**Visit note: vertical take-off drone for survey crews**

The customer fits small sensors into aircraft and sells them to mapping and inspection crews. The crews work from field edges with no strip to land on, and a multicopter runs flat before it has covered the ground. They need a fixed-wing drone that takes off and lands vertically and cruises on its wing.

What we agreed:

- 100 aircraft a year.
- It carries 0.5 kg of customer equipment besides its own forward camera. Without that equipment it weighs at most 2.6 kg ready to fly.
- Cruise at 15 to 20 m/s. At least 4 minutes of hover per charge with the full load.
- It survives a 4 g turn fully loaded and a 20 N knock on a tail tip. Crews will pick it up by one wing.
- Span up to 1.5 m, length up to 1.15 m. The wings come off for the car with one hand tool, and a broken wing can be replaced by itself.
- Dry weather, 0 to 35 °C, from short grass.
- The battery is changed without tools. Its plug takes 50 N to push home.
- Red and green lights at the wing tips.

It has to take what they already stock: 14.8 V four-cell packs with XT90 plugs, a flight controller with holes 30.5 mm square, and a camera 19 mm square.

Price matters a great deal. This is to be a cheap aircraft for its class, because crews break them. The customer won't pay a large sum before the first delivery. How it is made, and by whom, is open.

## Design

## What hover and a hard turn ask for

My budget is 2.1 kg, but the parts and cables add up to 2.3 kg, which makes 2.8 kg or 27.5 N fully loaded. A 4 g turn then needs 110 N of lift, 55 N a side. About 74% of that acts outboard of the wing roots, 40 N, and the wing and boom's own weight takes off some 11 N. I size each wing for 35 N at 380 mm from the centre line.

## Three rotors, two of them tilting

A 2807 motor with a 178 mm propeller gives about 14 N on a fresh pack (0.13 × 1.225 × 297² × 0.178⁴; the coefficient 0.13 is assumed).

| Layout | At 2.8 kg | Result |
|---|---|---|
| Tail-sitter, two rotors | 13.7 N each of 14 N | no margin |
| Four lift rotors and a cruise motor | two more motors, controllers and propellers, 134 g; four rotors idle in cruise | too much dead weight |
| Two tilting front rotors, one fixed rear | 9.7 N each in front, 8.0 N behind | chosen |

The front rotors stand at y = 180 mm from the nose, the rear one at 705, and the balance point at 333. Turned upright, the front discs end 14 mm ahead of the wing's leading edge, so their wash misses the wing.

The front rotors turn opposite ways. The rear one's torque, about 0.11 N m, is countered by roughly 1° of opposite tilt. The 105° range leaves 15° past vertical for yaw.

## The tilt joint

A pushrod with equal arms would keep only 61% of its lever at the ends of 105° (cos 52.5°). So the servo's horn carries the motor fork directly. A flanged 3 × 8 × 4 bearing on an M3 screw carries the other cheek.

- **Torque:** thrust passes through the axis. Motor and propeller weight ask 0.02 N m. Gyroscopic torque at a 2 rad/s body turn asks 0.07 (2 × 10⁻⁵ kg m² × 1,860 rad/s × 2). The servo gives 0.13 steadily and 0.38 at stall.
- **Bearing:** it takes about 8 N of 15 N thrust, the servo's shaft the rest.
- **Boom:** 15 N at 103 mm from the leading edge is 1.5 N m, under 3 MPa in the 24 × 21 mm box, where PETG holds some 20 between its layers. It can therefore be printed upright, with layers across the load.
- **Assembly:** the fork goes on 7.1 mm inboard of its place, then slides onto the screw.

## A wing that leaves the pod

A one-piece wing of 1.34 m would be longer than the whole aircraft may be. Two wings slide onto carbon tubes that pass through the pod.

- **Area:** about 0.26 m². At 15 m/s, 2.8 kg needs a lift coefficient of 0.77.
- **Main spar, 10/8 mm:** if the pod's inner walls carried everything, 35 N × 0.324 m = 11.3 N m, or 196 MPa.
- **Outer spar, 6/4 mm:** it carries on where the main spar ends at x = 399, with 2.3 N m or 135 MPa.
- **Length:** the spars are cut 2 mm shorter than their channels. Over 800 mm, ASA shrinks about 1.5 mm in 20 K (95 × 10⁻⁶ per K) and carbon hardly at all.
- **Retention:** two M3 screws a wing hold it spanwise.
- **Leads:** three motor and three servo plugs join at each root. 45 mm of slack lets them be plugged before the gap closes.

Each aileron needs about 0.05 N m at 20 m/s (hinge coefficient 0.3 assumed). Its servo gives 0.08 steadily.

## Thin skins without moulds

Laminated or foam-moulded shells need a tool for every surface, which 100 cheap aircraft a year cannot repay. Printing needs none. Foamed ASA at about 0.75 g/cm³, a density still to be tried, makes the 0.8 mm wing skins weigh 230 g, against 330 g in solid ASA.

| Pieces | Material | Process | What it asks of the shape |
|---|---|---|---|
| Pod, hatches, wings, tail panels, control surfaces | ASA, foamed | filament printing on end, in a closed printer | a flat end to stand on; rooms that close in slopes |
| Tail body | PETG | filament printing | supports under the stubs |
| Booms, forks, rear motor mount, tube socket, nut blocks, root plates, trays, nose, servo covers, horns, latches | PETG | filament printing, mostly flat | bearing seat reamed, horn eyes drilled |
| Light windows | clear PETG | filament printing | open end down |
| Spars, tail tube | carbon fibre | bought, cut and drilled | |
| Hinge leaves | polyester fabric | laser cut | slots in both surfaces |
| Pushrods, latch springs | stainless steel 304 | wire cut, coiled | straight rods |
| Light boards | FR4 | etched | |

Wing segments have a rib at one end and a 2.4 mm glue land at the other. Pins and dowels locate the joints.

## Tail and rear rotor on one tube

A 16/14 mm carbon tube carries the rear motor and a V-tail. The V has two panels where a cross tail has three. It also keeps the panels out of the grass. The motor's clamp screw lies in a notch across the tube, so the mount cannot roll if the clamp relaxes.

A 20 N knock bends the tube to about 55 MPa at the slot where the rear motor's leads enter. It also twists it with 5 N m, which one M3 screw at each end must hold.

## Current, heat and the compass

Fully loaded hover takes an estimated 52 A. A 6.5 Ah pack of 620 g, used to 80%, lasts 6 minutes. Full throttle is estimated at 84 A, close to the XT90's 90 A, so it is for seconds only.

The battery socket stands between two cross walls on the tray, which lead the plug's push to the pod's rails. Three 45 A speed controllers lie on a tray with air openings round them. The compass sits in the tail cone, at least 85 mm from the leads that carry the pack's direct current.

## Building and servicing

1. Equip both trays and close the pod halves round them and the tube socket.
2. Build the tail on its tube, screw it in and plug up through the rear hatch.
3. Build each wing with its boom and aileron.
4. Slide in the spars, plug and screw on the wings.
5. Add nose, battery (left unplugged), hatches, propellers and, last, the pitot cover.

The tail tube covers the rear motor's screws, so the tail has to come out to reach them.

## Check against the brief

The model that follows does not yet have the changes called for in this text, and it is not released until all of them are in.

| Target | Verdict |
|---|---|
| 100 a year, cheap | not costed; no moulds needed. The price of an aircraft, the printing hours for 100 a year and the outlay before the first delivery have to be worked out |
| 0.5 kg load | margin of lift missed: the front rotors have 1.44 times the thrust they need, 1.2 on a half-empty pack. That is thin for a landing, so larger propellers on slower motors must be worked out, within the plug's 90 A; they may need longer booms and stronger tilt servos. Mounting missed: no bay is set aside, and the load must ride near the balance point. The pod must get a load bay there; its room has to be worked out |
| 2.6 kg | not yet shown: 2.3 kg by adding up parts and cables, over my 2.1 kg budget; the changes called for here must fit in the 0.3 kg left, and thrust, hover time and spars be worked out again for up to 3.1 kg with the load; to be weighed |
| 15 to 20 m/s | to be tested |
| 4 minutes of hover | to be tested; 6 estimated |
| 4 g turn | spars hold by calculation, with 196 MPa at most of the 500 or more usual for carbon tubes; the printed walls and glue joints round them to be tested |
| 20 N on a tail tip | to be tested; the tail's single screw presses the tail body with about 38 MPa, which PETG bears less well than PLA, and the tube's 1 mm wall with up to 220 if the glued nut block takes nothing. The panels' 4 mm spars would take about 470 MPa at the stubs if the glued skins carried nothing, so the skins' share or a thicker spar must be worked out |
| Lifted by one wing | missed: hung from a wing, it puts up to 27 N on two screws, which is to be tested; held level by the tip, it bends the spars more than the 4 g turn does. Where the main spar ends, 27.5 N × 0.4 m = 11 N m would put 645 MPa on the outer spar, and toward the hand the moment grows to 16 N m (27.5 N × 0.58 m). The spar must become thicker and run on into the wing tip, as it now ends short of the hand; its size, its reach and the glue joints have to be worked out |
| Span, length | met: 1.34 m of 1.5; 1.03 m of 1.15 with the pitot cover |
| Wings off, one tool; wing replaced alone | met: four screws, one key |
| Battery change without tools | met: latches, straps and plug work by hand |
| 50 N on the plug | the cross walls hold by calculation, with about 5 MPa of PETG's 45 or so; the glued rails and the thin belly under them to be tested |
| Dry, 0 to 35 °C | to be tested; a closed car in the sun can reach 70 °C and PLA softens at about 60, so the foamed pieces are ASA (about 100) and the tail body is PETG (about 80). The foamed ASA's weight and warping are to be tried |
| Short grass | missed without the skids named below; with them, to be tested |
| Lights, stocked parts | met for lights, XT90, 30.5 mm holes and 19 mm camera; packs fit up to 57 × 138 × 39 mm, so the customer must be asked for the sizes in stock |

**Not accepted:** there are no legs, so it lands on a thin belly. Propellers facing forward reach 8 mm below the keel, so they must be tilted up on the ground. Skids must take the landing and keep the propellers clear of the grass at any tilt; their height and weight have to be worked out.

**Trade-offs I accept:** the tilt joint has no seal or brake.

**Still open:** time in cruise is unknown. It must be worked out from the drag, and the customer asked how much ground one charge has to cover.

design.py (build123d, millimetres) builds the pieces and their assembly, and ends with product, the parts list, where each made piece names the folder of its shop programs. Its other words: bodies: what moves as one, the first standing still; joins: how the copies of a body hold; joints: a tree, each at 0 in the pose drawn; stops: copies that meet at the end of a range; loops: pins that close a linkage; springs: their two ends; cables: drawn only; order: each copy with the way it comes from, and how far; show: about six seconds of the product at work; stands: false if it is held, hung or bolted down; slings: cloth or cord fast to two bodies; yearly: how many are made in a year; spec: the ratings, loads, sizes and flows of such a product; drives: what moves each axis; tools: tool points with their payload; balances: it walks, flies, swims or balances. Part 1 of 4:

FILE: design.py
"""VTOL: a printed tilt-rotor tricopter aeroplane.

Pieces are drawn in the aircraft's frame: X toward the left wing, Y aft from the nose, Z up from the wing's chord plane."""
import math
from bisect import bisect
from functools import cache, partial

from build123d import *


SKIN, POD_SKIN, NOSE_SKIN, RIB, EDGE = 0.8, 0.8, 1.2, 0.9, 0.8  # wings and tail, pod, nose, end ribs, trailing edges
PLAY, GLUE, GAP = 0.15, 0.1, 1.0  # a side: sliding fits, glue lines, round the control surfaces
M3_CLEAR, M3_HEAD, INSERT_D, INSERT_L, INSERT_HOLE, BOSS_D = 3.4, 6.5, 4.0, 5.0, 6.5, 8.0  # M3 screws in heat-set inserts
PUSH, SHORT_INSERT = 0.1, 4  # a side round the tail tube; the inserts inside it
PILOT, LEAD_IN = 1.9, 0.4  # for 2.2 tapping screws; chamfers at mouths
DOWEL, DOWEL_HOLE, DOWEL_BOSS, SPIGOT_D, LAND = (2, 6), 2.1, 4.6, 3, 2.4  # dowels and printed pins that locate glued joints; width of the glue land at a skin's open end

# Wing
ROOT_X, BOOM_X, SEAM_X, TIP_X, HALF_SPAN = 150, 307, 444, 579, 670
ROOT_LE, ROOT_TE, TIP_LE, TIP_TE = 273, 501, 301, 459
WING_FOIL = {1: (0.16, 0.29, 0.14, 0.17), -1: (-0.096, -0.04, -0.042, -0.047)}  # Eppler 205, shape weights above and below
TIP_ROWS = [(TIP_X, TIP_LE, TIP_TE, 0, 1), (604, 305, 458, 1, 1), (622, 314, 458, 5, 1), (638, 326, 458, 11, 0.97),  # x, leading and trailing edge, rise, thickness
            (652, 341, 459, 19, 0.88), (662, 354, 461, 27, 0.72), (HALF_SPAN, 366, 462, 35, 0.55)]
WINDOW_X, WINDOW_Y = 655, 405
LIGHT_Y, LIGHT_BOARD, LIGHT_PADS = 381, (22, 5, 0.8), (-8.5, -5.5)  # board in the window, and its wire holes
PLATE = 2  # each root plate
WING_SCREWS, WING_SCREW_X, TAB_W = (298, 430), 155, 11
TAB_Z, TAB_SEAT, NUT_BOSS_Z = 6.5, 8.7, -1  # underside of a tab, seat of its screw, underside of the boss below
MAIN_SPAR, REAR_SPAR, OUTER_SPAR = (315, 4, 10, 800), (405, 4.5, 8, 600), (350, 4.5, 6, TIP_X - ROOT_X - PLATE)  # y, z, diameter, length of the channel; the outer spar lies unglued between root plate and tip
SPAR_ROOM = 2  # each of them is cut so much shorter than its channel, which shrinks in the cold while carbon does not
SEAM_PILOT, FRONT_WEB, REAR_WEB = (*REAR_SPAR[:2], 5, 2 * (BOOM_X + 5)), 319, 391  # wing 1's pin in wing 2, given like a spar; webs of wing 3
ROOT_PINS, SEAM_PIN, TIP_DOWELS = ((284, 1.5), (440, 3)), (FRONT_WEB, 3.5), ((317, 2.5), (398, 3))  # y, z
CHORD_PLAY = 0.7  # fore and aft in wing 1's root rib, at the root plate's rear pin and nut boss: two prints differ by 0.5 over that length
WAYS, WAY_Z, WAY_SIZE = (333.5, 377), 4, (20, 8)  # cable ways through the ribs
SOCKET_X, ROOT_BOSSES = ROOT_X + 4, ((WAYS[0], 5.4, 23.2, 14.8), (WAYS[1], WAY_Z, 13, 7.6))  # mouths of the sockets in the pod's root plate; their bosses: y, z, length, height
PHASE_SOCKETS = [(WAYS[0] + 6.5 * i, 2) for i in (-1, 0, 1)]  # y, z
SERVO_SOCKETS = {"tilt": (WAYS[0] + 5.25, 9), "aileron": (WAYS[1], WAY_Z), "light": (WAYS[0] - 5.25, 9)}  # y, z
SLACK_X, SLACK_R, SLACK_BENDS = 190, 8.5, 5  # each lead lies in bends inside the wing's root, which let its plug come 45 out
AILERON_END, AILERON_Y, HINGE_Z, AILERON_HORN_X = 555, (432, 412), 3, 448.5
AILERON_LEAVES = (-112, -42, 78)  # along the hinge from the horn
AILERON_SERVO, CRANK, AILERON_HORN = (-38, 1.6), 17, 18  # shaft from the hinge (aft, up), hole in every servo arm, hole in the horn
COVER_X, COVER_Y, COVER_T, COVER_SCREWS = (-43, 7), (-68, -19.5), 1.0, ((-17, -23.5), (-17, -64))  # servo cover, from the horn
THROW, NOSE_BEVEL = 20, 28  # degrees
LEAF, LEAF_R, LEAF_SLOT = (20, 20, 0.3), 2, 0.6  # hinge leaves of non-woven polyester, which soaks up the glue
HORN_T, HORN_EYE, WIRE, WIRE_STEP, WIRE_TAIL = 1.6, 2.6, 1.0, 2.6, 4.5  # horns; straight pushrods of spring-hard wire: diameter, offset from a lever, length past a stopper
STOPPER_D, STOPPER_PIN, STOPPER_TOP, STUD_L = 4.5, (2.4, 2.1), 6, 1.8  # linkage stopper: barrel, pin that turns in the eye, top, M2 stud
GRUB = (2.5, 3)  # its set screw, which clamps the pushrod with the surface at neutral

# Pod
NOSE_TIP, FRAME_Y, FRAME_T, SEAMS, POD_END = 1, 78, 2.4, (181, 293, 368, 491), 615
POD_STATIONS = (FRAME_Y + FRAME_T, *SEAMS, POD_END)
NOSE_Z, TUBE_Z = -20, -13  # heights of the camera and of the tail tube
FRONT_OUTLINE = [(0, -2), (9, 0), (23, 12), (38, 36), (55, 78), (66, 132), (76, 184), (91, 231), (108, 255), (128, 268), (ROOT_X, ROOT_LE), (175, 274.6), (210, 276.9)]
REAR_OUTLINE = [(0, 629), (6, 625), (12, POD_END), (22, 594), (36, 571), (53, 549), (74, 530), (100, 515), (126, 505), (ROOT_X, ROOT_TE), (175, 498.6), (210, 495.1)]
CROWN = [(-2, NOSE_Z), (14, 1), (44, 17), (78, 28), (160, 43), (260, 50), (360, 46), (440, 36), (520, 20), (POD_END, TUBE_Z + 12)]  # y, z
KEEL = [(-2, NOSE_Z), (14, -40), (44, -55), (78, -64), (160, -74), (260, -77), (360, -74), (440, -66), (520, -50), (POD_END, TUBE_Z - 12)]  # y, z
FULLNESS = {1: (2, 3.4), -1: (2.6, 3.6)}  # how back and belly fall away to the wing root
ROUNDING = (110, 30)  # the lengths over which they round off toward the front and the rear outline
KEEL_BAND, BAY_X, RAIL_X = 7, 56, 35  # glue flange on the centre line, bay walls, battery rails
FRONT_BAY, MAIN_BAY = (-17, 42, 33), (-9.5, 50, 41.5)  # openings in the formers: z, half width, half height
FORMER_DOWELS = {SEAMS[1]: ((28, 38), (120, 2)), SEAMS[3]: ((25, -35), (85, 0))}  # x, z
KEEL_DOWELS, PLATE_DOWELS = ((130, -1), (303, 1), (420, -1)), ((302, 1), (440, 3))  # across the centre seam: y, back or belly; in the root plates: y, z
HATCHES = {"front": [(0, 95), (14, 98), (28, 110), (37, 131), (42, 170), (46, 215), (48, 245), (45, 262), (35, 272), (18, 275), (0, 275)],
           "rear": [(0, 474), (13, 471), (26, 459), (35, 432), (43, 390), (47, 360), (48, 342), (44, 326), (34, 317), (17, 315), (0, 315)]}  # from the tongue to the latch
HATCH_SEAM = {"front": SEAMS[0], "rear": 396}
HATCH_T, HATCH_GAP, LEDGE, LEDGE_DEPTH = 1.0, 0.4, 4.5, (1.2, 2.2)  # ledge: width, and its faces under the skin
LATCH_DEPTH, LATCH_TRAVEL, BOLT, KNOB, LATCH_END = 2.1, 5, (8, 4.6, -34, -1.5), (4.6, 6.5, -26, -14), -50  # width, height, from, to: from the hatch's edge
SPRING_D, SPRING_WIRE, SPRING_FREE = 4.3, 0.4, 21  # pen spring
NOSE_SCREWS, NOSE_FLANGE, NOSE_VENT_Y = [(x, z) for z in (14, -49) for x in (27, -27)], 3, 38
NOSE_COVER, NOSE_COVER_T, NOSE_COVER_SCREW = [(3, 9), (23, 42), (23, FRAME_Y - 0.5)], 2.0, (18, 44)
ANTENNA_AT, SMA_D, ANTENNA_SEAT = (-3, 69), 6.35, 2.2  # SMA bulkhead jack, and the wall that it clamps
PITOT_X, PITOT_Z, PITOT_D, PITOT_Y, PITOT_BOSS = 34, 5, 4, (-25, 62), 40
CAP_Y, STREAMER = (-42, 17), (28, 117, 1.2)
CAMERA, LENS_D, CAMERA_Y = 19, 14, 13.5  # 19 x 19 micro camera
TRAY_T, BATTERY_Z, BATTERY_TRAY, TRAY_LIP = 1.6, -50, (37, 98, 292), 90  # tray: half width, from, to; the pack's front stop
BATTERY_Y, BATTERY, BATTERY_R = 173, (57, 138, 39), 4  # here the balance point lies 60 behind the root's leading edge; at the tray's stops, 56 and 64
GRIP, GRIP_X = (10, 140, 2), 21.5  # hook-and-loop strips under the pack
STRAPS, STRAP = (132, 204), (20, 1.2)
XT90, XT90_L, XT90_AT = (21, 10.4), (18, 10, 14), (264, -16)  # XT90: socket's length, its recess, plug's grip; y and z of the mouth, which looks up through the hatch
BULLET, BULLET_L, PHASE_D = (3.5, 4.6), (14, 7, 10), 2.6  # 3.5 bullet: pin, sleeve; socket's length, pin's, grip's; 16 AWG silicone lead
DECK_Z, DECK_Y = -30, (322, 452)  # top of the electronics tray
STACK_Y, STACK_HOLES, STACK_LIFT, BOARD_T, SPACER = 360, 30.5, 5, 1.6, 6  # flight controller, holes 30.5 square
BATTERY_PADS, PAD_Y, ESC_PADS = (5.5, -5.5), 23.5, ((17, 10.5), (3.5, -3.5), (-10.5, -17))  # solder pads of the power board
LINK_Y, LINK, LINK_PINS = 15.5, (20.4, 4, 4.4), [(2 * i - 9, 2 * j - 1) for i in range(10) for j in range(2)]  # 2 x 10 header between the two boards
PIN, PLUG_H, HEADER_Y, SHROUD, SHROUD_DEPTH = 2.54, 14, 364, (4, 9.4, 18), 8  # servo plugs and sockets
COLUMNS, PORTS = [PIN * k for k in range(5, -6, -1)], (3, -3, -9)  # servo header; four-pole sockets for airspeed sensor, video and radio
SATELLITE_PORT = (18, -7.5)  # six-pole socket on the board's left edge, for the satellite receiver and its compass
ESC, ESC_AT, ESC_PITCH = (17, 32, 6), ((37, 394, 180), (0, 420, 0), (-37, 394, 180)), 5.6  # left, rear and right: x, y, turn
SHELF_Z, SHELF_Y, GPS_AT, RADIO_AT = TUBE_Z, 521, (32, 509), (-32, 508)  # the compass lies in the tail cone, 85 and more from all leads that carry the pack's current
AIRSPEED_AT, VIDEO_Y, VIDEO_HOLES, VIDEO_LIFT = (22, 283), 56, 20, 6  # video transmitter, holes 20 square, on two rails
NOSE_SLIT = ((9.5, 15), (22, 35.5), 1.8)  # air inlet beside each front edge of the cover: from, to, width

# Booms and tilt joints; sizes across count from the boom's middle, outboard
BOOM_MID, BOOM_W, BOOM_Z, BOOM_WALL, BOOM_TIP = 304.5, 24, (-8, 13), 1.4, 13
SADDLE_Y, SADDLE_W = 326, (48, 30)
SEAT_WALL, KEY_Y, KEY_Z = 2.8, (292, 303), (0, 3)  # the wing's wall round the saddle; keys that set the boom's height in it
GROOVE, GROOVE_BARS, BAR, BAR_GAP = (14, 4.5), (238, 272, 306), (10, 1.6), 2.3  # cable channel under the boom
LEAD_ROOM = 0.55  # at each end of the tilt servo, so that its lead passes on the way in
TILT_Y, TILT_Z, TILT_RANGE = 180, 4, 105
PIVOT_SEAT, PIVOT_L, NUT_H, WASHER_T = -7.9, 14, 2.4, 0.5
BEARING, BEARING_FLANGE, BEARING_SEAT = (3, 8, 4), (9.5, 0.9), 7.94  # F693ZZ, pressed into a seat reamed 5/16 inch
BEARING_X = -BOOM_W / 2 - NUT_H - WASHER_T  # its face toward the boom
FORK_PLATE, FORK_H, FORK_IN, FORK_OUT = (19.5, 23.5), 27, (-19.3, -15.3), (19.2, 24)
FORK_SHIFT = 7.1  # the fork comes on so far inboard, with 0.1 between its bearing and the pivot screw's tip, and between its outer cheek and the boom
TILT_HORN, TILT_HORN_HOLE = (11.5, 13.3), 10.5  # faces above the servo's lugs; screws from the axis, whose tips pass outside the servo's gear boss

# Bought drives
SERVO_X, SERVO_W, SERVO_LUGS, SERVO_HOLES, LUG_T = (-5.75, 17.25), 12, (-10.25, 21.75), (-8.25, 19.75), 2  # micro servo, from its shaft
SERVO_TOP, SERVO_BOSS, SPLINE_TOP, SPLINE_D = 4.5, 8, 11.5, 4.8  # above the lugs' underside
SERVO_DEPTH, TILT_SERVO_DEPTH, ARM = 16, 18, (10.8, 12.3)  # cases below the lugs, faces of the arm
MOTOR_D, MOTOR_H, MOTOR_BASE, MOTOR_PCD, SHAFT_D, SHAFT_TOP = 33.5, 19, 4.2, 19, 5, 33.5  # 2807 outrunner, M3 on a 19 circle
PROP_D, PROP_PITCH, PROP_HUB = 178, 140, (13, 7)  # 7 x 5.5 inch
BLADE = [(5, 9, 3.0), (14, 12, 2.4), (26, 17, 1.8), (42, 19, 1.5), (60, 17, 1.2), (76, 13, 1.0), (85, 9, 0.8), (PROP_D / 2, 4, 0.6)]  # radius, chord, thickness

# Tail; spans count along a panel from the tube's axis
TUBE_D, TUBE_L, REAR_MOTOR_Y, REAR_PROP_TURN = 16, 435, 705, 15
TUBE_Y = REAR_MOTOR_Y - 195
POD_SCREW_Y, TAIL_SCREW_Y, POD_SCREW_SEAT, TAIL_SCREW_SEAT = 567, 795, 14.3, 12.3
SOCKET_D, SOCKET_BOSS, SOCKET_FLANGE = 21, (9, 0, 19), (22.5, 2.4)  # boss: diameter, from, to
TUBE_WALL, LINER_L, LINER_ROOF, LINER_INSERT_Z = 1, 14, 1, 6.7  # nut blocks inside the tube: length, roof of the leads' passage, top of the insert
MOUNT_D, MOUNT_Z, MOUNT_PLATE = 33, (-17, 15.5), 4
CLAMP_Z, CLAMP_SEAT, CLAMP_NUT, NOTCH_D = -9.1, 13, -6.5, 3.1  # the clamp screw lies in a notch across the tube, which keys the mount
LEAD_HOLE_Y, LEAD_SLOT, GROMMET_T = 668, (20, 8), 1  # slot in the tube for the rear motor's leads, with its grommet
TAIL_LEAD_Y, TAIL_SLOT = 854, (16, 4)  # a servo's plug passes edgewise; the tube's slot is larger, so that the lead lies on plastic
TAIL_Y, TAIL_D, DIHEDRAL = (774, 962), 28, 35
STUB, TAIL_SEAM, TAIL_SPAN, RUDDER_END = 28, 258, 276, 246
TAIL_ROOT, TAIL_TIP, RUDDER_Y = (820, 956), (912, 988), (917, 956)
TAIL_FOIL = {side: tuple(side * w for w in (0.128, 0.11, 0.115, 0.105)) for side in (1, -1)}  # 9% thick
TAIL_SPARS, TAIL_SPAR_D, TAIL_SPAR_FROM = ((841, 926), (902, 941)), 4, 10  # y at the stub and at the seam
TAIL_DOWELS = (933.5, 955)  # between panel and tip
RUDDER_LEAVES = (30, 105, 180)  # along the hinge from the horn
TAIL_SERVO = (21, 879.5, 5)  # shaft: span, y, height of the lugs

SUB, CLIP = Mode.SUBTRACT, Mode.INTERSECT
SIDES, NAMES = (1, -1), {1: "left", -1: "right"}
ALL = (-1200, 1200)
HANG = Pos(0, 0, STREAMER[1] - CAP_Y[0]) * Rot(90, 0, 0)


# ---------------------------------------------------------------- curves and skins
def curve(xs, ys):
    """The natural cubic spline through a table."""
    n, h = len(xs), [b - a for a, b in zip(xs, xs[1:])]
    c, d, m = [0.0] * n, [0.0] * n, [0.0] * n
    for i in range(1, n - 1):
        pivot = 2 * (h[i - 1] + h[i]) - h[i - 1] * c[i - 1]
        c[i] = h[i] / pivot
        d[i] = (6 * ((ys[i + 1] - ys[i]) / h[i] - (ys[i] - ys[i - 1]) / h[i - 1]) - h[i - 1] * d[i - 1]) / pivot
    for i in range(n - 2, 0, -1):
        m[i] = d[i] - c[i] * m[i + 1]

    def value(x):
        i = min(max(bisect(xs, x) - 1, 0), n - 2)
        b = (x - xs[i]) / h[i]
        a = 1 - b
        return a * ys[i] + b * ys[i + 1] + ((a**3 - a) * m[i] + (b**3 - b) * m[i + 1]) * h[i] ** 2 / 6

    return value


def solve(f, lo, hi):
    """Where f changes its sign between lo and hi."""
    rising = f(hi) > f(lo)
    for _ in range(48):
        mid = (lo + hi) / 2
        lo, hi = (lo, mid) if (f(mid) > 0) == rising else (mid, hi)
    return (lo + hi) / 2


def steps(a, b, n):
    return [a + (b - a) * k / n for k in range(n + 1)]


def outline(points):
    """y over x along a half outline that is square to the centre line."""
    both = [(-x, y) for x, y in points[:0:-1]] + points
    run = [0.0]
    for a, b in zip(both, both[1:]):
        run.append(run[-1] + math.dist(a, b))
    x_of, y_of = (curve(run, values) for values in zip(*both))
    return cache(lambda x: y_of(solve(lambda t: x_of(t) - abs(x), run[len(points) - 1], run[-1])))


pod_front, pod_rear = outline(FRONT_OUTLINE), outline(REAR_OUTLINE)
PROFILE = {side: curve([math.sqrt(y - rows[0][0]) for y, _ in rows], [z for _, z in rows]) for side, rows in ((1, CROWN), (-1, KEEL))}


def weigh(weights, f):
    return sum(w * math.comb(3, i) * f**i * (1 - f) ** (3 - i) for i, w in enumerate(weights))


def foil(weights, f):
    """Height of an aerofoil of chord 1 at the fraction f of its chord."""
    return math.sqrt(f) * (1 - f) * weigh(weights, f)


def pod_z(x, y, side):
    """The pod's back (1) or belly (-1): crown or keel blended into the wing's root section, and rounded off toward the outline."""
    chord, (front, rear) = ROOT_TE - ROOT_LE, ROUNDING
    fore, aft = max(ROOT_LE - y, 0) / (ROOT_LE - CROWN[0][0]), max(y - ROOT_TE, 0) / (POD_END - ROOT_TE)
    mid = NOSE_Z * fore**1.6 + TUBE_Z * aft**1.6
    taper = 1 - 0.5 * math.sin(aft * math.pi / 2) ** 2  # the sharp trailing edge turns into a round cone

    def rounded(at):
        ahead, behind = max(y - pod_front(at), 0), max(pod_rear(at) - y, 0)
        return math.sqrt(ahead / (ahead + front)) * (behind / (behind + rear)) ** taper

    f = (y - ROOT_LE) / chord
    on = min(max(f, 0), 1)
    f = on + 0.06 * math.tanh((f - on) / 0.06)
    wing = weigh(WING_FOIL[side], f) * math.sqrt(f + front / chord) * ((1 - f) * chord + rear)
    body = (PROFILE[side](math.sqrt(y - CROWN[0][0])) - mid - side * on * EDGE / 2) / rounded(0)
    power, fall = FULLNESS[side]
    swell = max(1 - abs(x / ROOT_X) ** power, 0) ** fall
    return mid + rounded(x) * (wing + (body - wing) * swell) + side * on * EDGE / 2


def pod_width(y):
    edge = pod_front if y < ROOT_TE - 100 else pod_rear
    return solve(lambda x: edge(x) - y, 0, FRONT_OUTLINE[-1][0])


def pod_rib(y, x, start=-3.0):
    """Points on the upright cut from the centre line at y to the pod's edge at x; u runs inward from the edge."""
    edge, sharp = (pod_front, 0) if y < SEAMS[2] + 40 else (pod_rear, 0.15)

    def point(u, side, shift=0.0):
        reach, r = x + shift, start / x + (1 - start / x) * ((1 - sharp) * math.cos(u * math.pi / 2) + sharp * (1 - u))
        px, py = reach * r, y + (edge(reach) - y) * r + (edge(reach) - edge(x)) * (1 - r)
        return Vector(px, py, pod_z(px, py, side))
    return point


def pod_cut(y, x0, x1):
    """Points on the cut across the pod at y, from x0 to x1."""
    def point(u, side, shift=0.0):
        x = x0 + (x1 - x0) * u
        return Vector(x, y + shift, pod_z(x, y + shift, side))
    return point


def foil_cut(weights, shape, x):
    """Points on a wing's section at x; shape gives leading edge, trailing edge, rise and a factor on the thickness."""
    def point(u, side, shift=0.0):
        le, te, rise, thick = shape(x + shift)
        return Vector(x + shift, le + (te - le) * u * u, rise + thick * (te - le) * foil(weights[side], u * u) + side * u * u * EDGE / 2)
    return point


def inside(point, u, side, wall):
    """The point of a section's plane that lies wall under the skin."""
    if not wall:
        return point(u, side)
    e, run = 1e-3, point(1, 1) - point(0, 1)
    along = point(min(u + e, 1), side) - point(max(u - e, 0), side)
    normal = along.cross(point(u, side, 0.01) - point(u, side)).normalized()
    flat = Vector(run.X, run.Y, 0).normalized()
    inward = (flat * along.Z - Vector(0, 0, along.dot(flat))).normalized() * side
    return point(u, side) + inward * wall / abs(inward.dot(normal))


def spline(points, closed=False):
    return Edge.make_spline(points, periodic=closed, parameters=[float(k) for k in range(len(points) + closed)])


def section(point, wall=0.0, n=14):
    """The outline of a skin, or of the room inside it, which ends where it gets narrower than EDGE."""
    room = lambda u: inside(point, u, 1, wall).Z - inside(point, u, -1, wall).Z - EDGE
    lo = solve(room, 0.002, 0.5) if wall and room(0.002) < 0 else 0.002 if wall else 0
    hi = solve(room, 0.5, 1) if wall and room(1) < 0 else 1
    top, low = ([inside(point, u, side, wall) for u in steps(lo, hi, n)] for side in SIDES)
    if (top[0] - low[0]).length < EDGE * 0.4:
        return Wire([spline(top[:0:-1] + low), Edge.make_line(low[-1], top[-1])])
    return Wire([spline(top[::-1]), Edge.make_line(top[0], low[0]), spline(low), Edge.make_line(low[-1], top[-1])])


@cache
def pod_skin(k, wall=0.0):
    """The left half of pod segment k, a little past its ends."""
    y0, y1 = POD_STATIONS[k - 1] - 1, POD_STATIONS[k] + 1
    if k == 1:
        cuts = [pod_rib(y, pod_width(y)) for y in steps(y0, y1, 6)]
    elif k == 2:  # the cuts fan out along the fillet of the leading edge
        cuts = [pod_rib(y, x) for y, x in [(y0, pod_width(y0)), (197, 80), (214, 85), (232, 91), (250, 98), (268, 107), (286, 117), (304, 128), (322, 140), (340, 152), (358, 164), (376, 176), (394, 188)]]
    elif k == 5:  # and along that of the trailing edge
        cuts = [pod_rib(y, x) for y, x in [(430, 186), (444, 165), (458, 145), (472, 126), (486, 108), (500, 91), (514, 76), (528, 63), (542, 51), (556, 41), (570, 32), (585, 24), (600, 17), (y1, pod_width(y1))]]
    else:
        cuts = [pod_cut(y, ROOT_X + 2, -3) for y in steps(y0, y1, 7)]
    return Solid.make_loft([section(cut, wall, 18) for cut in cuts])


def nose_ring(y, wall=0.0):
    cut = pod_rib(y, pod_width(y), 0)
    half = [inside(cut, u, 1, wall) for u in steps(1, 0.125, 7)] + [inside(cut, 0, 1, wall)] + [inside(cut, u, -1, wall) for u in steps(0.125, 1, 7)]
    return Wire([spline([Vector(p.X, y, p.Z) for p in half] + [Vector(-p.X, y, p.Z) for p in half[-2:0:-1]], True)])


@cache
def nose_skin(wall=0.0, start=NOSE_TIP, end=FRAME_Y):
    return Solid.make_loft([nose_ring(start + (end - start) * t**1.5, wall) for t in steps(0, 1, 9)])


tip_curves = [curve([row[0] for row in TIP_ROWS], [row[i] for row in TIP_ROWS]) for i in (1, 2, 3, 4)]


def wing_shape(x):
    t = (x - ROOT_X) / (TIP_X - ROOT_X)
    return ROOT_LE + (TIP_LE - ROOT_LE) * t, ROOT_TE + (TIP_TE - ROOT_TE) * t, 0, 1


def tip_shape(x):
    return tuple(c(x) for c in tip_curves)


def wing_skin(x0, x1, wall=0.0):
    return Solid.make_loft([section(foil_cut(WING_FOIL, wing_shape, x), wall) for x in (x0, x1)], ruled=True)


@cache
def tip_skin(wall=0.0):
    return Solid.make_loft([section(foil_cut(WING_FOIL, tip_shape, x), wall) for x in steps(TIP_X + RIB * bool(wall), HALF_SPAN - RIB * bool(wall), 12)])


def tail_shape(s):
    t = (s - STUB) / (TAIL_SEAM - STUB)
    le, te = (a + (b - a) * t for a, b in zip(TAIL_ROOT, TAIL_TIP))
    past = max(s - TAIL_SEAM, 0) / (TAIL_SPAN - TAIL_SEAM)  # the cap rounds off
    return le + 18 * past**3, te, 0, 1 - 0.4 * past**2


def tail_skin(s0, s1, wall=0.0):
    return Solid.make_loft([section(foil_cut(TAIL_FOIL, tail_shape, s), wall, 12) for s in (s0, s1)], ruled=True)


def foil_z(weights, shape, x, y, side):
    le, te = shape(x)[:2]
    return foil_cut(weights, shape, x)(math.sqrt((y - le) / (te - le)), side).Z


wing_z, tail_z = partial(foil_z, WING_FOIL, wing_shape), partial(foil_z, TAIL_FOIL, tail_shape)


@cache
def roof(hatch, depth):
    """All that lies more than depth under the pod's back, round a hatch."""
    y0, y1 = sorted((HATCHES[hatch][0][1], HATCHES[hatch][-1][1]))
    wires = []
    for y in steps(y0 - 5, y1 + 5, 9):
        half = min(0.085 * y + 38, 61) if hatch == "front" else BAY_X
        top = [inside(pod_cut(y, -half, half), u, 1, depth) for u in steps(0, 1, 10)]
        wires.append(Wire([spline(top), *Wire.make_polygon([top[-1], (top[-1].X, y, -5 - depth), (top[0].X, y, -5 - depth), top[0]], close=False).edges()]))
    return Solid.make_loft(wires)


# ---------------------------------------------------------------- plain features and places
def block(x, y, z):
    """A box between two limits on each axis."""
    return Solid.make_box(*(abs(b - a) for a, b in (x, y, z)), Plane((min(x), min(y), min(z))))


def about(middle, size):
    return middle - size / 2, middle + size / 2


def grown(limits, by):
    return limits[0] - by, limits[1] + by


def rod(a, b, d):
    return Solid.make_cylinder(d / 2, (Vector(b) - Vector(a)).length, Plane(a, z_dir=Vector(b) - Vector(a)))


def peg(d, z, x=0.0, y=0.0):
    return rod((x, y, z[0]), (x, y, z[1]), d)


def cone(a, b, d_a, d_b):
    return Solid.make_cone(d_a / 2, d_b / 2, (Vector(b) - Vector(a)).length, Plane(a, z_dir=Vector(b) - Vector(a)))


def mouth(at, into, d):
    """The lead-in chamfer of a hole."""
    return Solid.make_cone(d / 2 + LEAD_IN + 0.2, d / 2 - 0.2, LEAD_IN + 0.4, Plane(Vector(at) - Vector(into).normalized() * 0.2, z_dir=into))


def prism(plane, points, limits):
    return Solid.extrude(Face(plane.offset(limits[0]) * Wire.make_polygon(points)), plane.z_dir * (limits[1] - limits[0]))


def ramp(x, z, way, y=ALL, angle=57):
    """What lies past a slope through x, z, toward X or against it. It ends a room so that it prints without support."""
    return Pos(x, 0, z) * Rot(0, -angle * way, 0) * block((0, 60 * way), y, (-60, 60))


def symmetric(points):
    return points + [(-x, y) for x, y in points[::-1] if x]


def across(y):
    """The sketch plane at y, with X and Z as its axes; it extrudes forward."""
    return Plane.XZ.offset(-y)


def on_skin(x, y, side=1):
    """A frame on the pod's skin: Z out of it, Y aft along it."""
    here = Vector(x, y, pod_z(x, y, side))
    sideways, aft = (Vector(a, b, pod_z(a, b, side)) - here for a, b in ((x + 0.01, y), (x, y + 0.01)))
    out = sideways.cross(aft).normalized() * side
    return Plane(here, x_dir=aft.cross(out), z_dir=out).location


def pair(place, flat=False):
    """A place on the left and its twin on the right, for a piece that is symmetric about its XZ plane (flat: its XY plane)."""
    p, other = Plane(place), lambda v: Vector(-v.X, v.Y, v.Z)
    return [place, Plane(other(p.origin), x_dir=other(p.x_dir), z_dir=other(p.z_dir) * (-1 if flat else 1)).location]


def facing(origin, x_dir, z_dir):
    return Plane(origin, x_dir=x_dir, z_dir=z_dir).location


def along_span(place, x):
    """A frame at x on the spanwise line through place's y and z, with Z along it."""
    return facing((x, place[0], place[1]), (0, 1, 0), (1, 0, 0))


def dowel_holes(*joints):
    return [place * peg(DOWEL_HOLE, about(0, DOWEL[1] + 1)) for joint in joints for place in DOWELS[joint]]


def dowel_bosses(*joints):
    return [place * peg(DOWEL_BOSS, about(0, DOWEL[1])) for joint in joints for place in DOWELS[joint]]


def spigot(d, z):
    """A printed pin along Z, with a lead-in at its end."""
    return peg(d, (z[0], z[1] - 2 * LEAD_IN)) + cone((0, 0, z[1] - 2 * LEAD_IN), (0, 0, z[1]), d, d - 2 * LEAD_IN)


def spot(place, *point):
    return (place * Pos(*point)).position


def mirrored(part):
    with BuildPart() as twin:
        add(mirror(part, about=Plane.YZ, mode=Mode.PRIVATE))
    return twin.part


def hinge_line(x0, x1, ys, x, z):
    """A frame at x on a hinge that runs from x0 to x1: X along it, Y aft."""
    return Pos(x, ys[0] + (ys[1] - ys[0]) * (x - x0) / (x1 - x0), z) * Rot(0, 0, math.degrees(math.atan2(ys[1] - ys[0], x1 - x0)))


def under_wing(x, y):
    """The aileron's frame, laid against the wing's underside at its point x, y."""
    here, out, aft = (Vector(p.X, p.Y, wing_z(p.X, p.Y, -1)) for p in (spot(AILERON, x + i, y + j, 0) for i, j in ((0, 0), (0.1, 0), (0, 0.1))))
    return facing(here, out - here, (out - here).cross(aft - here)) * Pos(-x, -y, 0)


def latch_place(hatch):
    """On the latch's pad below the hatch's edge, Y toward that edge."""
    edge, tongue = HATCHES[hatch][-1][1], HATCHES[hatch][0][1]
    a, b = (Vector(0, y, pod_z(0, y, 1) - LATCH_DEPTH) for y in (edge - math.copysign(LATCH_END, edge - tongue), edge))
    x_dir = Vector(math.copysign(1, edge - tongue), 0, 0)
    return facing(b, x_dir, x_dir.cross(b - a))


ARM_MID = sum(ARM) / 2
AILERON = hinge_line(BOOM_X, AILERON_END, AILERON_Y, AILERON_HORN_X, HINGE_Z)
AILERON_SERVO_AT = AILERON * facing((-ARM_MID, *AILERON_SERVO), (0, -1, 0), (1, 0, 0))
COVER = under_wing(sum(COVER_X) / 2, sum(COVER_Y) / 2) * Pos(0, 0, -COVER_T / 2 - 0.02)
PANEL = Pos(0, 0, TUBE_Z) * Rot(0, -DIHEDRAL, 0)  # the left tail panel's frame: X along its span
RUDDER_HORN_S, RUDDER_HORN = TAIL_SERVO[0] + CRANK - WIRE_STEP, TAIL_SERVO[2] + ARM_MID + WIRE_STEP
RUDDER = hinge_line(STUB, RUDDER_END, RUDDER_Y, RUDDER_HORN_S, 0)
TAIL_SERVO_AT = facing(TAIL_SERVO, (0, -1, 0), (0, 0, 1))
TILT = Pos(BOOM_MID, TILT_Y, TILT_Z)
TILT_SERVO_AT = TILT * facing((BOOM_W / 2, 0, 0), (0, 1, 0), (1, 0, 0))
MOTOR_OFF = BOOM_X - BOOM_MID
MOTOR_HOLES = [Rot(0, 0, 45 + 90 * k) * Pos(MOTOR_PCD / 2, 0, 0) for k in range(4)]
FORK_MOTOR = facing((MOTOR_OFF, -FORK_PLATE[1], 0), (-1, 0, 0), (0, -1, 0))  # a motor's leads leave along its X
MOUNT = Pos(0, REAR_MOTOR_Y, TUBE_Z)
MOUNT_MOTOR = facing((0, 0, MOUNT_Z[1]), (0, -1, 0), (0, 0, 1))
LIGHT = facing((WINDOW_X, LIGHT_Y, sum(foil_z(WING_FOIL, tip_shape, WINDOW_X + LIGHT_BOARD[2] / 2, LIGHT_Y, side) for side in SIDES) / 2), (0, 1, 0), (1, 0, 0))
NOSE_COVER_SCREWS = [on_skin(side * NOSE_COVER_SCREW[0], NOSE_COVER_SCREW[1]) * Pos(0, 0, NOSE_COVER_T - 0.3) for side in SIDES]
ANTENNA = on_skin(*ANTENNA_AT) * Pos(0, 0, NOSE_COVER_T - 0.4)
STACK = [(i * STACK_HOLES / 2, STACK_Y + j * STACK_HOLES / 2) for i in SIDES for j in SIDES]
POWER_Z = DECK_Z + STACK_LIFT
CONTROLLER_Z = POWER_Z + BOARD_T + SPACER
VIDEO_Z = NOSE_Z + CAMERA / 2 + GLUE + 1 + VIDEO_LIFT
ESC_SOCKETS = [facing((i * ESC_PITCH, ESC[1] / 2 + BULLET_L[0], ESC[2] / 2), (1, 0, 0), (0, 1, 0)) for i in (-1, 0, 1)]
VIDEO_SCREWS = [(i * VIDEO_HOLES / 2, VIDEO_Y + j * VIDEO_HOLES / 2) for i in SIDES for j in SIDES]
DOWELS = {  # the middle of each on the left side, Z along it
    **{y: [facing((x, y, z), (1, 0, 0), (0, 1, 0)) for x, z in places] for y, places in FORMER_DOWELS.items()},
    "keel": [along_span((y, pod_z(0, y, side) - side * (KEEL_BAND - 3)), 0) for y, side in KEEL_DOWELS],
    "plate": [along_span(place, ROOT_X - PLAY - DOWEL[1] / 2) for place in PLATE_DOWELS],
    "tip": [along_span(place, TIP_X) for place in TIP_DOWELS],
    "tail": [along_span((y, 0), TAIL_SEAM) for y in TAIL_DOWELS],
}


# ---------------------------------------------------------------- pod
def hatch_rim(hatch, grow, z):
    """The hatch's outline, grown; z gives the height of each of its points."""
    line = Edge.make_spline([Vector(x, y) for x, y in symmetric(HATCHES[hatch])], periodic=True)
    out = grow if HATCHES[hatch][-1][1] > HATCHES[hatch][0][1] else -grow
    points = [line @ t + (line % t).cross(Vector(0, 0, out)) for t in steps(0, 1, 36)[:-1]]
    return Wire([spline([Vector(p.X, p.Y, z(p)) for p in points], True)])


def hatch_prism(hatch, grow):
    return Solid.extrude(Face(hatch_rim(hatch, grow, lambda p: 8)), (0, 0, 60))


@cache
def hatch_ledge(hatch):
    """The frame under a hatch's rim, and the room that the hatch takes out of the skin."""
    with BuildPart() as frame:
        under = lambda depth: lambda p: pod_z(p.X, p.Y, 1) - depth  # its outer edge slopes, to print without support
        add(Solid.make_loft([hatch_rim(hatch, *rim) for rim in ((0.8, lambda p: 8), (0.8, under(3)), (3.4, under(0.2)), (3.4, lambda p: 68))], ruled=True))
        add(roof(hatch, POD_SKIN / 2), mode=CLIP)
        add(roof(hatch, LEDGE_DEPTH[1]), mode=SUB)
    with BuildPart() as opening:
        add(hatch_prism(hatch, 0))
        add(roof(hatch, LEDGE_DEPTH[0]), mode=SUB)
        add(hatch_prism(hatch, -LEDGE))
    return frame.part, opening.part


def keel_band(y0, y1, side):
    """The glue flange along the centre line."""
    outer, inner = ([Vector(0, y, pod_z(0, y, side) - side * depth) for y in steps(y0, y1, 5)] for depth in (POD_SKIN / 2, KEEL_BAND))
    rim = Wire([spline(outer), Edge.make_line(outer[-1], inner[-1]), spline(inner[::-1]), Edge.make_line(inner[0], outer[0])])
    return Solid.extrude(Face(rim), (POD_SKIN, 0, 0))


def wall_window(y, z, length, height, way, x=BAY_X):
    """A window in the wall at x, pointed aft (1) or forward (-1) to print without support."""
    a, b, h = y - way * length / 2, y + way * length / 2, height / 2
    return prism(Plane.YZ, [(a, z - h), (b - way * h, z - h), (b, z), (b - way * h, z + h), (a, z + h)], (x - 1, x + 2))


def spar_hole(spar, x, grow=0.0):
    y, z, d, _ = spar
    return rod((x[0], y, z), (x[1], y, z), d + 2 * (PLAY + grow))


def cable_ways(x):
    with BuildPart() as ways:
        with BuildSketch(Plane.YZ.offset(x[0])):
            with Locations(*[(y, WAY_Z) for y in WAYS]):
                SlotOverall(*WAY_SIZE)
        extrude(amount=x[1] - x[0])
    return ways.part


def root_bosses(x, grow=0.0):
    """The bosses that hold a wing's sockets, or, grown, their way through a wall."""
    with BuildPart() as bosses:
        with BuildSketch(Plane.YZ.offset(x[0])):
            for y, z, length, height in ROOT_BOSSES:
                with Locations((y, z)):
                    RectangleRounded(length + 2 * grow, height + 2 * grow, 1.5 + grow)
        extrude(amount=x[1] - x[0])
    return bosses.part


def spar_bush(spar):
    """A boss on the bay wall, and its hole, which is countersunk on both sides to catch the spar."""
    place, d = along_span(spar, BAY_X), spar[2] + 2 * PLAY
    with BuildPart() as hole:
        with BuildSketch(Plane.XZ):
            Polygon((0, -1), (d / 2 + 1.8, -1), (d / 2, 0.8), (d / 2, 2.8), (d / 2 + 2.2, 5), (0, 5), align=None)
        revolve(axis=Axis.Z)
    return place * cone((0, 0, POD_SKIN / 2), (0, 0, 4), d + 11, d + 4), place * hole.part


def bay_opening(y):
    """The openings in the former at y."""
    with BuildPart() as opening:
        with BuildSketch(across(y)):
            if y < SEAMS[0]:
                with Locations((0, FRONT_BAY[0])):
                    Ellipse(*FRONT_BAY[1:])
                with Locations((PITOT_X, PITOT_Z)):
                    Circle(3.5)
            elif y == SEAMS[1]:
                with Locations((0, MAIN_BAY[0])):
                    RectangleRounded(2 * MAIN_BAY[1], 2 * MAIN_BAY[2], 26)
                with Locations((BAY_X + 26, -3)):
                    Ellipse(19, 14)
            else:
                with Locations((0, TUBE_Z)):
                    Circle(SOCKET_D / 2 + PLAY)
                with Locations((GPS_AT[0], SHELF_Z + 10)):
                    RectangleRounded(32, 18, 4)
        extrude(amount=NOSE_FLANGE + 0.5 if y < SEAMS[0] else RIB + 0.3, both=True)
    return opening.part


def pod_segment(k):
    """The left half of a pod segment: skin, a former on the end that it is printed on, centre flange and hatch ledge."""
    y0, y1 = POD_STATIONS[k - 1 : k + 1]
    former, root, hatch = y1 if k in (2, 4) else y0, ROOT_X - PLATE, "front" if k < 3 else "rear"
    with BuildPart() as room:
        add(pod_skin(k, POD_SKIN))
        add(block((-1, root - POD_SKIN), (y0 - 0.5, y1 - RIB) if former == y1 else (y0 + RIB, y1 + 0.5), ALL), mode=CLIP)
        if k < 3:  # battery rail
            add(block(about(RAIL_X, 2 * POD_SKIN), ALL, (-90, BATTERY_Z - TRAY_T - GLUE)), mode=SUB)
        elif k < 5:  # bay wall, with a rail for the electronics tray
            add(block((BAY_X, BAY_X + POD_SKIN), ALL, ALL), mode=SUB)
            add(block((BAY_X - 4, BAY_X + 0.4), ALL, (DECK_Z - TRAY_T - GLUE - 1.2, DECK_Z - TRAY_T - GLUE)), mode=SUB)
        else:  # sleeve for the tube socket, and a shelf for the receivers
            add(block(ALL, (y0 - 1, SHELF_Y), (SHELF_Z - POD_SKIN, SHELF_Z)), mode=SUB)
            add(rod((0, y0 - 1, TUBE_Z), (0, y1 + 1, TUBE_Z), SOCKET_D + 2 * (PLAY + POD_SKIN)), mode=SUB)
            add(block(ALL, (y1 - 8, y1 + 2), ALL), mode=SUB)
        if k == 1:
            add([rod((x, y0, z), (x, y0 + INSERT_HOLE + 1, z), BOSS_D) for x, z in NOSE_SCREWS if x > 0], mode=SUB)
        else:
            add(dowel_bosses(former), mode=SUB)
    limits = block((0, root), (y0, y1), ALL)
    with BuildPart() as segment:
        add(pod_skin(k))
        add(limits, mode=CLIP)
        add(room.part, mode=SUB)
        front, rear = sorted((HATCHES[hatch][0][1], HATCHES[hatch][-1][1]))
        bands = [(y0, POD_SCREW_Y - 8, side) for side in SIDES] if k == 5 else [(y0, y1, -1), (y0, front - 2, 1) if k % 2 else (rear + 2, y1, 1)]
        add([keel_band(*band) for band in bands])
        for place in DOWELS["keel"]:  # a sloping pad round each dowel
            if y0 < place.position.Y < y1:
                add(place * prism(Plane.XZ, symmetric([(6, POD_SKIN / 2), (2.5, DOWEL[1] / 2)]), about(0, DOWEL_BOSS - 0.4)))
        add(bay_opening(former), mode=SUB)
        if k < 5:
            frame, opening = hatch_ledge(hatch)
            add(frame & limits)
            add(opening, mode=SUB)
        if k in (1, 3):  # tongues that locate the next segment
            for x, side in ((16, -1), (52, -1), (55, 1)) if k == 1 else ((28, -1), (100, -1), (100, 1)):
                add(on_skin(x, y1, side) * prism(Plane.YZ, [(-8, -0.5), (-0.6, -0.5), (-0.6, -1.3), (4, -1.3), (5, -1.8), (5, -2.3), (-5, -2.3)], (-3, 3)))
        if k in (3, 4):
            boss, hole = spar_bush(spar := MAIN_SPAR if k == 3 else REAR_SPAR)
            add(boss)
            add([hole, spar_hole(spar, (root - 2, ROOT_X), 2 * LEAD_IN), *dowel_holes("plate")], mode=SUB)
        add(dowel_holes("keel", *FORMER_DOWELS), mode=SUB)
    return segment.part


@cache
def make_pod_1_left():
    y = POD_STATIONS[0]
    with BuildPart() as pod:
        add(pod_segment(1))
        add([rod((x, y - 1, z), (x, y + INSERT_HOLE, z), INSERT_D) for x, z in NOSE_SCREWS if x > 0], mode=SUB)
    return pod.part


@cache
def make_pod_2_left():
    return pod_segment(2)


@cache
def make_pod_3_left():
    with BuildPart() as pod:
        add(pod_segment(3))
        y, z, length, height = ROOT_BOSSES[0]  # for the motor, tilt and light sockets, and straight across for their leads
        add([wall_window(y + height / 4, z, length + height / 2, height, 1, ROOT_X - PLATE - 1), wall_window(346, -9, 40, 40, 1)], mode=SUB)
    return pod.part


@cache
def make_pod_4_left():
    with BuildPart() as pod:
        add(pod_segment(4))
        add([root_bosses(about(ROOT_X - PLATE, 4)), wall_window(WAYS[1] + 3, WAY_Z, 20, 16, -1)], mode=SUB)  # for the aileron's socket and lead
        with BuildSketch(Plane.XY.offset(-45)):  # cooling air outlets
            with Locations((10, 452), (20, 452)):
                SlotOverall(36, 5, rotation=90)
        extrude(amount=-30, mode=SUB)
    return pod.part


@cache
def make_pod_5_left():
    with BuildPart() as pod:
        add(pod_segment(5))
        with Locations((0, 0, TUBE_Z)):
            add(rod((0, SEAMS[3] - 1, 0), (0, POD_END + 1, 0), SOCKET_D + 2 * PLAY), mode=SUB)
            add(peg(SOCKET_BOSS[0] + 4 * PLAY, grown(SOCKET_BOSS[1:], 0.3), y=POD_SCREW_Y), mode=SUB)
            add(peg(M3_HEAD, (0, 40), y=POD_SCREW_Y), mode=SUB)
    return pod.part


def make_pod_1_right():
    return mirrored(make_pod_1_left())


def make_pod_2_right():
    return mirrored(make_pod_2_left())


def make_pod_3_right():
    return mirrored(make_pod_3_left())


def make_pod_4_right():
    return mirrored(make_pod_4_left())


def make_pod_5_right():
    return mirrored(make_pod_5_left())


def tube_bore(y):
    """The bore for the 16 tube, which its screw draws against the top."""
    return rod((0, y[0], -PUSH), (0, y[1], -PUSH), TUBE_D + 2 * PUSH)


def make_tube_socket():
    """Lies in the tail cone and takes the 16 tube. Its screw clamps the tube's wall between this bore and the nut block. Origin on the tube's axis."""
    end = POD_END + GLUE + SOCKET_FLANGE[1]
    with BuildPart() as socket:
        add(rod((0, TUBE_Y - 3, 0), (0, end, 0), SOCKET_D))
        add(rod((0, POD_END + GLUE, 0), (0, end, 0), SOCKET_FLANGE[0]))
        add(peg(SOCKET_BOSS[0], SOCKET_BOSS[1:], y=POD_SCREW_Y))
        add([tube_bore((TUBE_Y - PLAY, end)), rod((0, TUBE_Y - 4, 0), (0, end, 0), TUBE_D - 3)], mode=SUB)  # the floor keeps the leads off the tube's edge
        add(mouth((0, end, -PUSH), (0, -1, 0), TUBE_D + 2 * PUSH), mode=SUB)
        add([peg(M3_CLEAR, (0, 30), y=POD_SCREW_Y), peg(M3_HEAD, (POD_SCREW_SEAT, 30), y=POD_SCREW_Y)], mode=SUB)
    return socket.part


def make_nut_block():
    """Glued inside the tail tube under each of its screws. It holds the insert, and the leads pass below, out of the screw's reach."""
    r = TUBE_D / 2 - TUBE_WALL - PUSH
    with BuildPart() as nut_block:
        with BuildSketch(Plane.XZ):
            with Locations((0, PUSH)):
                Circle(r)
        extrude(amount=LINER_L / 2, both=True)
        chamfer(nut_block.edges().filter_by(GeomType.CIRCLE), 0.3)
        add(rod((0, -LINER_L, PUSH), (0, LINER_L, PUSH), 2 * (r - RIB)) & block(ALL, ALL, (-r, LINER_ROOF)), mode=SUB)
        add(peg(INSERT_D, (LINER_ROOF + POD_SKIN, TUBE_D)), mode=SUB)
    return nut_block.part


@cache
def hatch_shell(hatch):
    tongue, edge = HATCHES[hatch][0][1], HATCHES[hatch][-1][1]
    with BuildPart() as fittings:
        turn = Rot(0, 0, 0 if tongue < edge else 180)  # the tongue hooks under the ledge
        add(on_skin(0, tongue) * turn * prism(Plane.YZ, [(1.5, -3.4), (2.2, -2.9), (7, -2.9), (7, 1), (17, 1), (11, -4.3), (1.5, -4.3)], (-6, 6)))
        add(latch_place(hatch) * prism(Plane.YZ, [(LATCH_END - 8, 4), (LATCH_END - 2, 0), (-LEDGE - 1.5, 0), (-LEDGE - 1.5, 4)], (-6.5, 6.5)))  # pad for the latch
        add(roof(hatch, HATCH_T / 2), mode=CLIP)
    with BuildPart() as shell:
        add(hatch_prism(hatch, -HATCH_GAP))
        add(roof(hatch, 0), mode=CLIP)
        add(roof(hatch, HATCH_T), mode=SUB)
        add(fittings.part)
        with BuildSketch(Plane(latch_place(hatch)).offset(-1)):
            with Locations((0, (KNOB[2] - LATCH_TRAVEL + KNOB[3]) / 2)):
                SlotOverall(KNOB[3] - KNOB[2] + LATCH_TRAVEL + 2 * PLAY, KNOB[0] + 4 * PLAY, rotation=90)
        extrude(amount=8, mode=SUB)
    return shell.part


def hatch_length(hatch, keep):
    with BuildPart() as length:
        add(hatch_shell(hatch))
        split(bisect_by=across(HATCH_SEAM[hatch]), keep=keep)
    return length.part


def make_front_hatch_1():
    return hatch_length("front", Keep.TOP)


def make_front_hatch_2():
    return hatch_length("front", Keep.BOTTOM)


def make_rear_hatch_1():
    return hatch_length("rear", Keep.TOP)


def make_rear_hatch_2():
    return hatch_length("rear", Keep.BOTTOM)


def make_latch_case():
    """A channel, glued under the hatch, that guides the bolt and seats its spring."""
    width, height, back, _ = BOLT
    floor = -height - 3 * PLAY - GLUE
    with BuildPart() as case:
        add(block(about(0, width + 4), (LATCH_END - 1.6, -LEDGE - 2), (floor - 1.2, -GLUE)))
        fillet(case.edges().filter_by(Axis.Z), 1)
        add(block(about(0, width + 3 * PLAY), (back - LATCH_TRAVEL, 0), (floor, 0)), mode=SUB)
        add(block(about(0, SPRING_D + 0.6), (LATCH_END, 0), (floor, 0)), mode=SUB)
    return case.part

def make_latch_bolt():
    width, height, back, tip = BOLT
    top = -GLUE - PLAY
    with BuildPart() as bolt:
        with BuildSketch(Plane.YZ):  # the bevel rides over the ledge as the hatch is pressed shut
            Polygon((back, top - height), (tip - 3.8, top - height), (tip, top - 0.6), (tip, top), (back, top), align=None)
        extrude(amount=width / 2, both=True)
        with BuildSketch(Plane.XY.offset(top)):
            with Locations((0, sum(KNOB[2:]) / 2)):
                SlotOverall(KNOB[3] - KNOB[2], KNOB[0], rotation=90)
        extrude(amount=KNOB[1])
        chamfer(bolt.edges().group_by(Axis.Z)[-1], 0.8)
    return bolt.part


def make_latch_spring():
    with BuildPart() as spring:
        with BuildSketch():
            Circle(SPRING_D / 2)
            Circle(SPRING_D / 2 - SPRING_WIRE, mode=SUB)
        extrude(amount=BOLT[2] - LATCH_END)
    return spring.part


def make_battery_tray():
    """With slots for two straps and a lip ahead of the pack. Behind it the XT90 socket stands between two cross walls, which carry its push and pull to the rails."""
    half, y0, y1 = BATTERY_TRAY
    top, inner = XT90_AT[1] - BATTERY_Z, XT90[0] / 2 + GLUE
    seat, well = top - XT90_L[0], about(XT90_AT[0], XT90[1] + 2 * GLUE)
    lip = (TRAY_LIP - 1.5 * TRAY_T, TRAY_LIP)
    with BuildPart() as tray:
        with BuildSketch():
            with Locations((0, (y0 + y1) / 2)):
                RectangleRounded(2 * half, y1 - y0, 6)
            with Locations((0, lip[0])):
                Rectangle(half, 20, align=(Align.CENTER, Align.MIN))
            with Locations(*[(side * (BATTERY[0] + STRAP[1]) / 2, y) for side in SIDES for y in STRAPS]):
                RectangleRounded(2.4, STRAP[0] + 0.6, 0.5, mode=SUB)
            with Locations((0, STRAPS[0] - 6), (0, sum(STRAPS) / 2 + 2), (0, STRAPS[1] + 14)):
                RectangleRounded(2 * GRIP_X - GRIP[0] - 2, 36, 8, mode=SUB)
        extrude(amount=-TRAY_T)
        add(block(about(0, half), lip, (0, 8)))
        for y in (well[0], well[1] + TRAY_T):
            add(prism(across(y), symmetric([(half, 0), (half, 6), (inner + TRAY_T, top)]), (0, TRAY_T)))
        add(block(about(0, 2 * (inner + TRAY_T)), well, (0, top)))
        add(prism(across(well[1]), symmetric([(inner, 0), (inner, seat - 3), (inner - 2, seat - 1), (inner - 2, seat), (inner, seat), (inner, top + 1)]), (0, well[1] - well[0])), mode=SUB)
        add(prism(across(well[1]), symmetric([(inner - 2, 0), (inner - 2, seat - 4), (inner - 6, seat)]), (-TRAY_T, 0)), mode=SUB)  # for the leads
    return tray.part


def make_electronics_tray():
    """With posts for a flight controller, holes 30.5 square, and air slots."""
    with BuildPart() as tray:
        with BuildSketch():
            with Locations((0, sum(DECK_Y) / 2)):
                RectangleRounded(2 * (BAY_X - 2 * PLAY), DECK_Y[1] - DECK_Y[0], 10)
            with Locations((0, STACK_Y)):
                RectangleRounded(20, 44, 6, mode=SUB)
            with Locations(*[(side * ESC_AT[0][0] / 2, ESC_AT[1][1] - 4) for side in SIDES]):
                SlotOverall(58, 13, rotation=90, mode=SUB)
            with Locations(*[(side * ESC_AT[0][0], y) for side in SIDES for y in (STACK_Y - 10, ESC_AT[1][1] + 10)]):
                RectangleRounded(18, 32, 6, mode=SUB)
        extrude(amount=-TRAY_T)
        add([peg(BOSS_D, (0, STACK_LIFT), *at) for at in STACK])
        add([peg(INSERT_D, (-TRAY_T, STACK_LIFT), *at) for at in STACK], mode=SUB)
    return tray.part


# ---------------------------------------------------------------- nose
def screw_groove(x, z, end, width):
    """The way to a nose screw, open toward the skin."""
    out = math.degrees(math.atan2(pod_z(x + 0.01, FRAME_Y, side := 1 if z > NOSE_Z else -1) - pod_z(x, FRAME_Y, side), 0.01)) + 90 * side
    with BuildPart() as groove:
        with BuildSketch(across(end)):
            with Locations(Pos(x, z) * Rot(0, 0, out) * Pos(10, 0)):
                SlotCenterToCenter(20, width)
        extrude(amount=end)
    return groove.part


def make_nose():
    back, seat = FRAME_Y - NOSE_FLANGE, CAMERA + 2 * GLUE
    pitot = lambda y0, y1, d: rod((PITOT_X, y0, PITOT_Z), (PITOT_X, y1, PITOT_Z), d)
    with BuildPart() as room:
        add(nose_skin(NOSE_SKIN, NOSE_TIP + 6, back))
        add(block(about(0, seat + 2), ALL, about(NOSE_Z, seat + 2)), mode=SUB)  # tunnel for the camera
        add([screw_groove(x, z, FRAME_Y, M3_HEAD + 2) for x, z in NOSE_SCREWS], mode=SUB)
        add([place * Solid.make_cone(3, 7, 7, Plane.XY.offset(-7.5)) for place in NOSE_COVER_SCREWS], mode=SUB)
    with BuildPart() as nose:
        add(nose_skin())
        add(room.part, mode=SUB)
        with BuildSketch(across(FRAME_Y)):  # two ribs join the tunnel to the flange
            with Locations((0, FRONT_BAY[0])):
                Ellipse(*FRONT_BAY[1:])
            with Locations((0, NOSE_Z)):
                Rectangle(seat + 2, seat + 2, mode=SUB)
                Rectangle(100, 4, mode=SUB)
        extrude(amount=NOSE_FLANGE + 0.2, mode=SUB)
        add(pitot(PITOT_BOSS + 5, FRAME_Y, 9))
        add(cone((PITOT_X, PITOT_BOSS + 5, PITOT_Z), (PITOT_X, PITOT_BOSS, PITOT_Z), 9, 6))
        add([pitot(0, FRAME_Y, PITOT_D + 2 * GLUE), pitot(PITOT_Y[1] - 6, FRAME_Y, 7)], mode=SUB)
        add(cone((PITOT_X, PITOT_Y[1] - 6, PITOT_Z), (PITOT_X, PITOT_Y[1] - 8.5, PITOT_Z), 7, 3), mode=SUB)
        add(cone((0, CAMERA_Y, NOSE_Z), (0, CAMERA_Y - 7, NOSE_Z), 26.6, 13) & block(about(0, seat), ALL, about(NOSE_Z, seat)), mode=SUB)
        add([block(about(0, seat), (CAMERA_Y - GLUE, FRAME_Y), about(NOSE_Z, seat)), rod((0, -1, NOSE_Z), (0, FRAME_Y, NOSE_Z), LENS_D + 4 * PLAY)], mode=SUB)
        for x, z in NOSE_SCREWS:
            add([screw_groove(x, z, back, M3_HEAD), rod((x, 0, z), (x, FRAME_Y, z), M3_CLEAR)], mode=SUB)
        add(prism(Plane.XY, symmetric([(0, 25), (12.5, 39), (12.5, 52), (18, 58), (18, back - 0.5)]), (2, 50)), mode=SUB)  # under the cover
        add([block(about(side * VIDEO_HOLES / 2, 5), (VIDEO_Y - 15, FRAME_Y), (NOSE_Z + seat / 2 + 0.4, VIDEO_Z)) for side in SIDES])  # rails that hold the transmitter in the air
        add([peg(PILOT, (VIDEO_Z - 5.6, VIDEO_Z), *at) for at in VIDEO_SCREWS], mode=SUB)
        for side in SIDES:  # the slits stand square to the skin
            a, b = (Plane(on_skin(side * x, y)) for x, y in NOSE_SLIT[:2])
            run = b.origin - a.origin
            with BuildSketch(Plane(a.origin + run / 2, x_dir=run, z_dir=run.cross(a.z_dir + b.z_dir).cross(run))):
                SlotCenterToCenter(run.length, NOSE_SLIT[2])
            extrude(amount=3.5, both=True, mode=SUB)
        add([place * peg(PILOT, (-9, 0)) for place in NOSE_COVER_SCREWS], mode=SUB)
        with BuildSketch(Plane(on_skin(0, NOSE_VENT_Y, -1))):  # cooling air inlets in the chin
            with GridLocations(7, 0, 3, 1):
                SlotOverall(18, 3.5, rotation=90)
        extrude(amount=4, both=True, mode=SUB)
    return nose.part


def make_nose_cover():
    """Over the video transmitter; it carries the antenna."""
    with BuildPart() as cover:
        with BuildSketch(Plane.XY.offset(NOSE_Z + 5)) as plan:
            Polygon(*symmetric(NOSE_COVER), align=None)
            fillet(plan.vertices().filter_by_position(Axis.Y, 0, NOSE_COVER[1][1] + 1), 4)
        extrude(amount=60)
        add(nose_skin(-NOSE_COVER_T, NOSE_TIP + 4), mode=CLIP)
        add(nose_skin(-PLAY, NOSE_TIP + 3, FRAME_Y + 1), mode=SUB)
        add(ANTENNA * peg(10, (-ANTENNA_SEAT, -1)))
        for place in NOSE_COVER_SCREWS:
            add([place * peg(2.5, (-4, 1)), place * peg(5, (0, 3))], mode=SUB)
        add([ANTENNA * peg(SMA_D + 2 * PLAY, (-4, 1)), ANTENNA * peg(11, (0, 3))], mode=SUB)
    return cover.part


def make_nose_frame():
    with BuildPart() as frame:
        add(Face(nose_ring(FRAME_Y + FRAME_T / 2)).moved(Pos(0, -FRAME_T / 2, 0)))
        extrude(amount=FRAME_T, dir=(0, 1, 0))
        add(bay_opening(FRAME_Y), mode=SUB)
        add([rod((x, 0, z), (x, SEAMS[0], z), M3_CLEAR) for x, z in NOSE_SCREWS], mode=SUB)
    return frame.part


# ---------------------------------------------------------------- hinged surfaces
def behind(hinge, span, margin):
    """What lies behind a hinge line, for the cove of the fixed part."""
    return (hinge * block((-400, 400), (-GAP / 2 - margin, 200), (-30, 30))) & block(span, ALL, ALL)


def bevelled(hinge):
    """What lies behind the V of a control surface's nose."""
    y, flat = GAP / 2, 0.9
    back = y + 12 * math.tan(math.radians(NOSE_BEVEL))
    return hinge * prism(Plane.YZ, [(y, flat), (back, flat + 12), (200, flat + 12), (200, -flat - 12), (back, -flat - 12), (y, -flat)], (-400, 400))


def leaf_pads(hinge, places, way, wall=SKIN):
    """Webs with sloping ends that hold the leaves' slots."""
    half, deep = LEAF[0] / 2 + 1.3, LEAF[1] / 2 + 1.3
    return [hinge * Pos(x, 0, 0) * prism(Plane.XY, symmetric([(half + deep, 0), (half, way * deep)]), about(0, LEAF_SLOT + 2 * wall)) for x in places]


def leaf_slots(hinge, places):
    return [hinge * block(about(x, LEAF[0] + 0.8), about(0, LEAF[1] + 0.6), about(0, LEAF_SLOT)) for x in places]
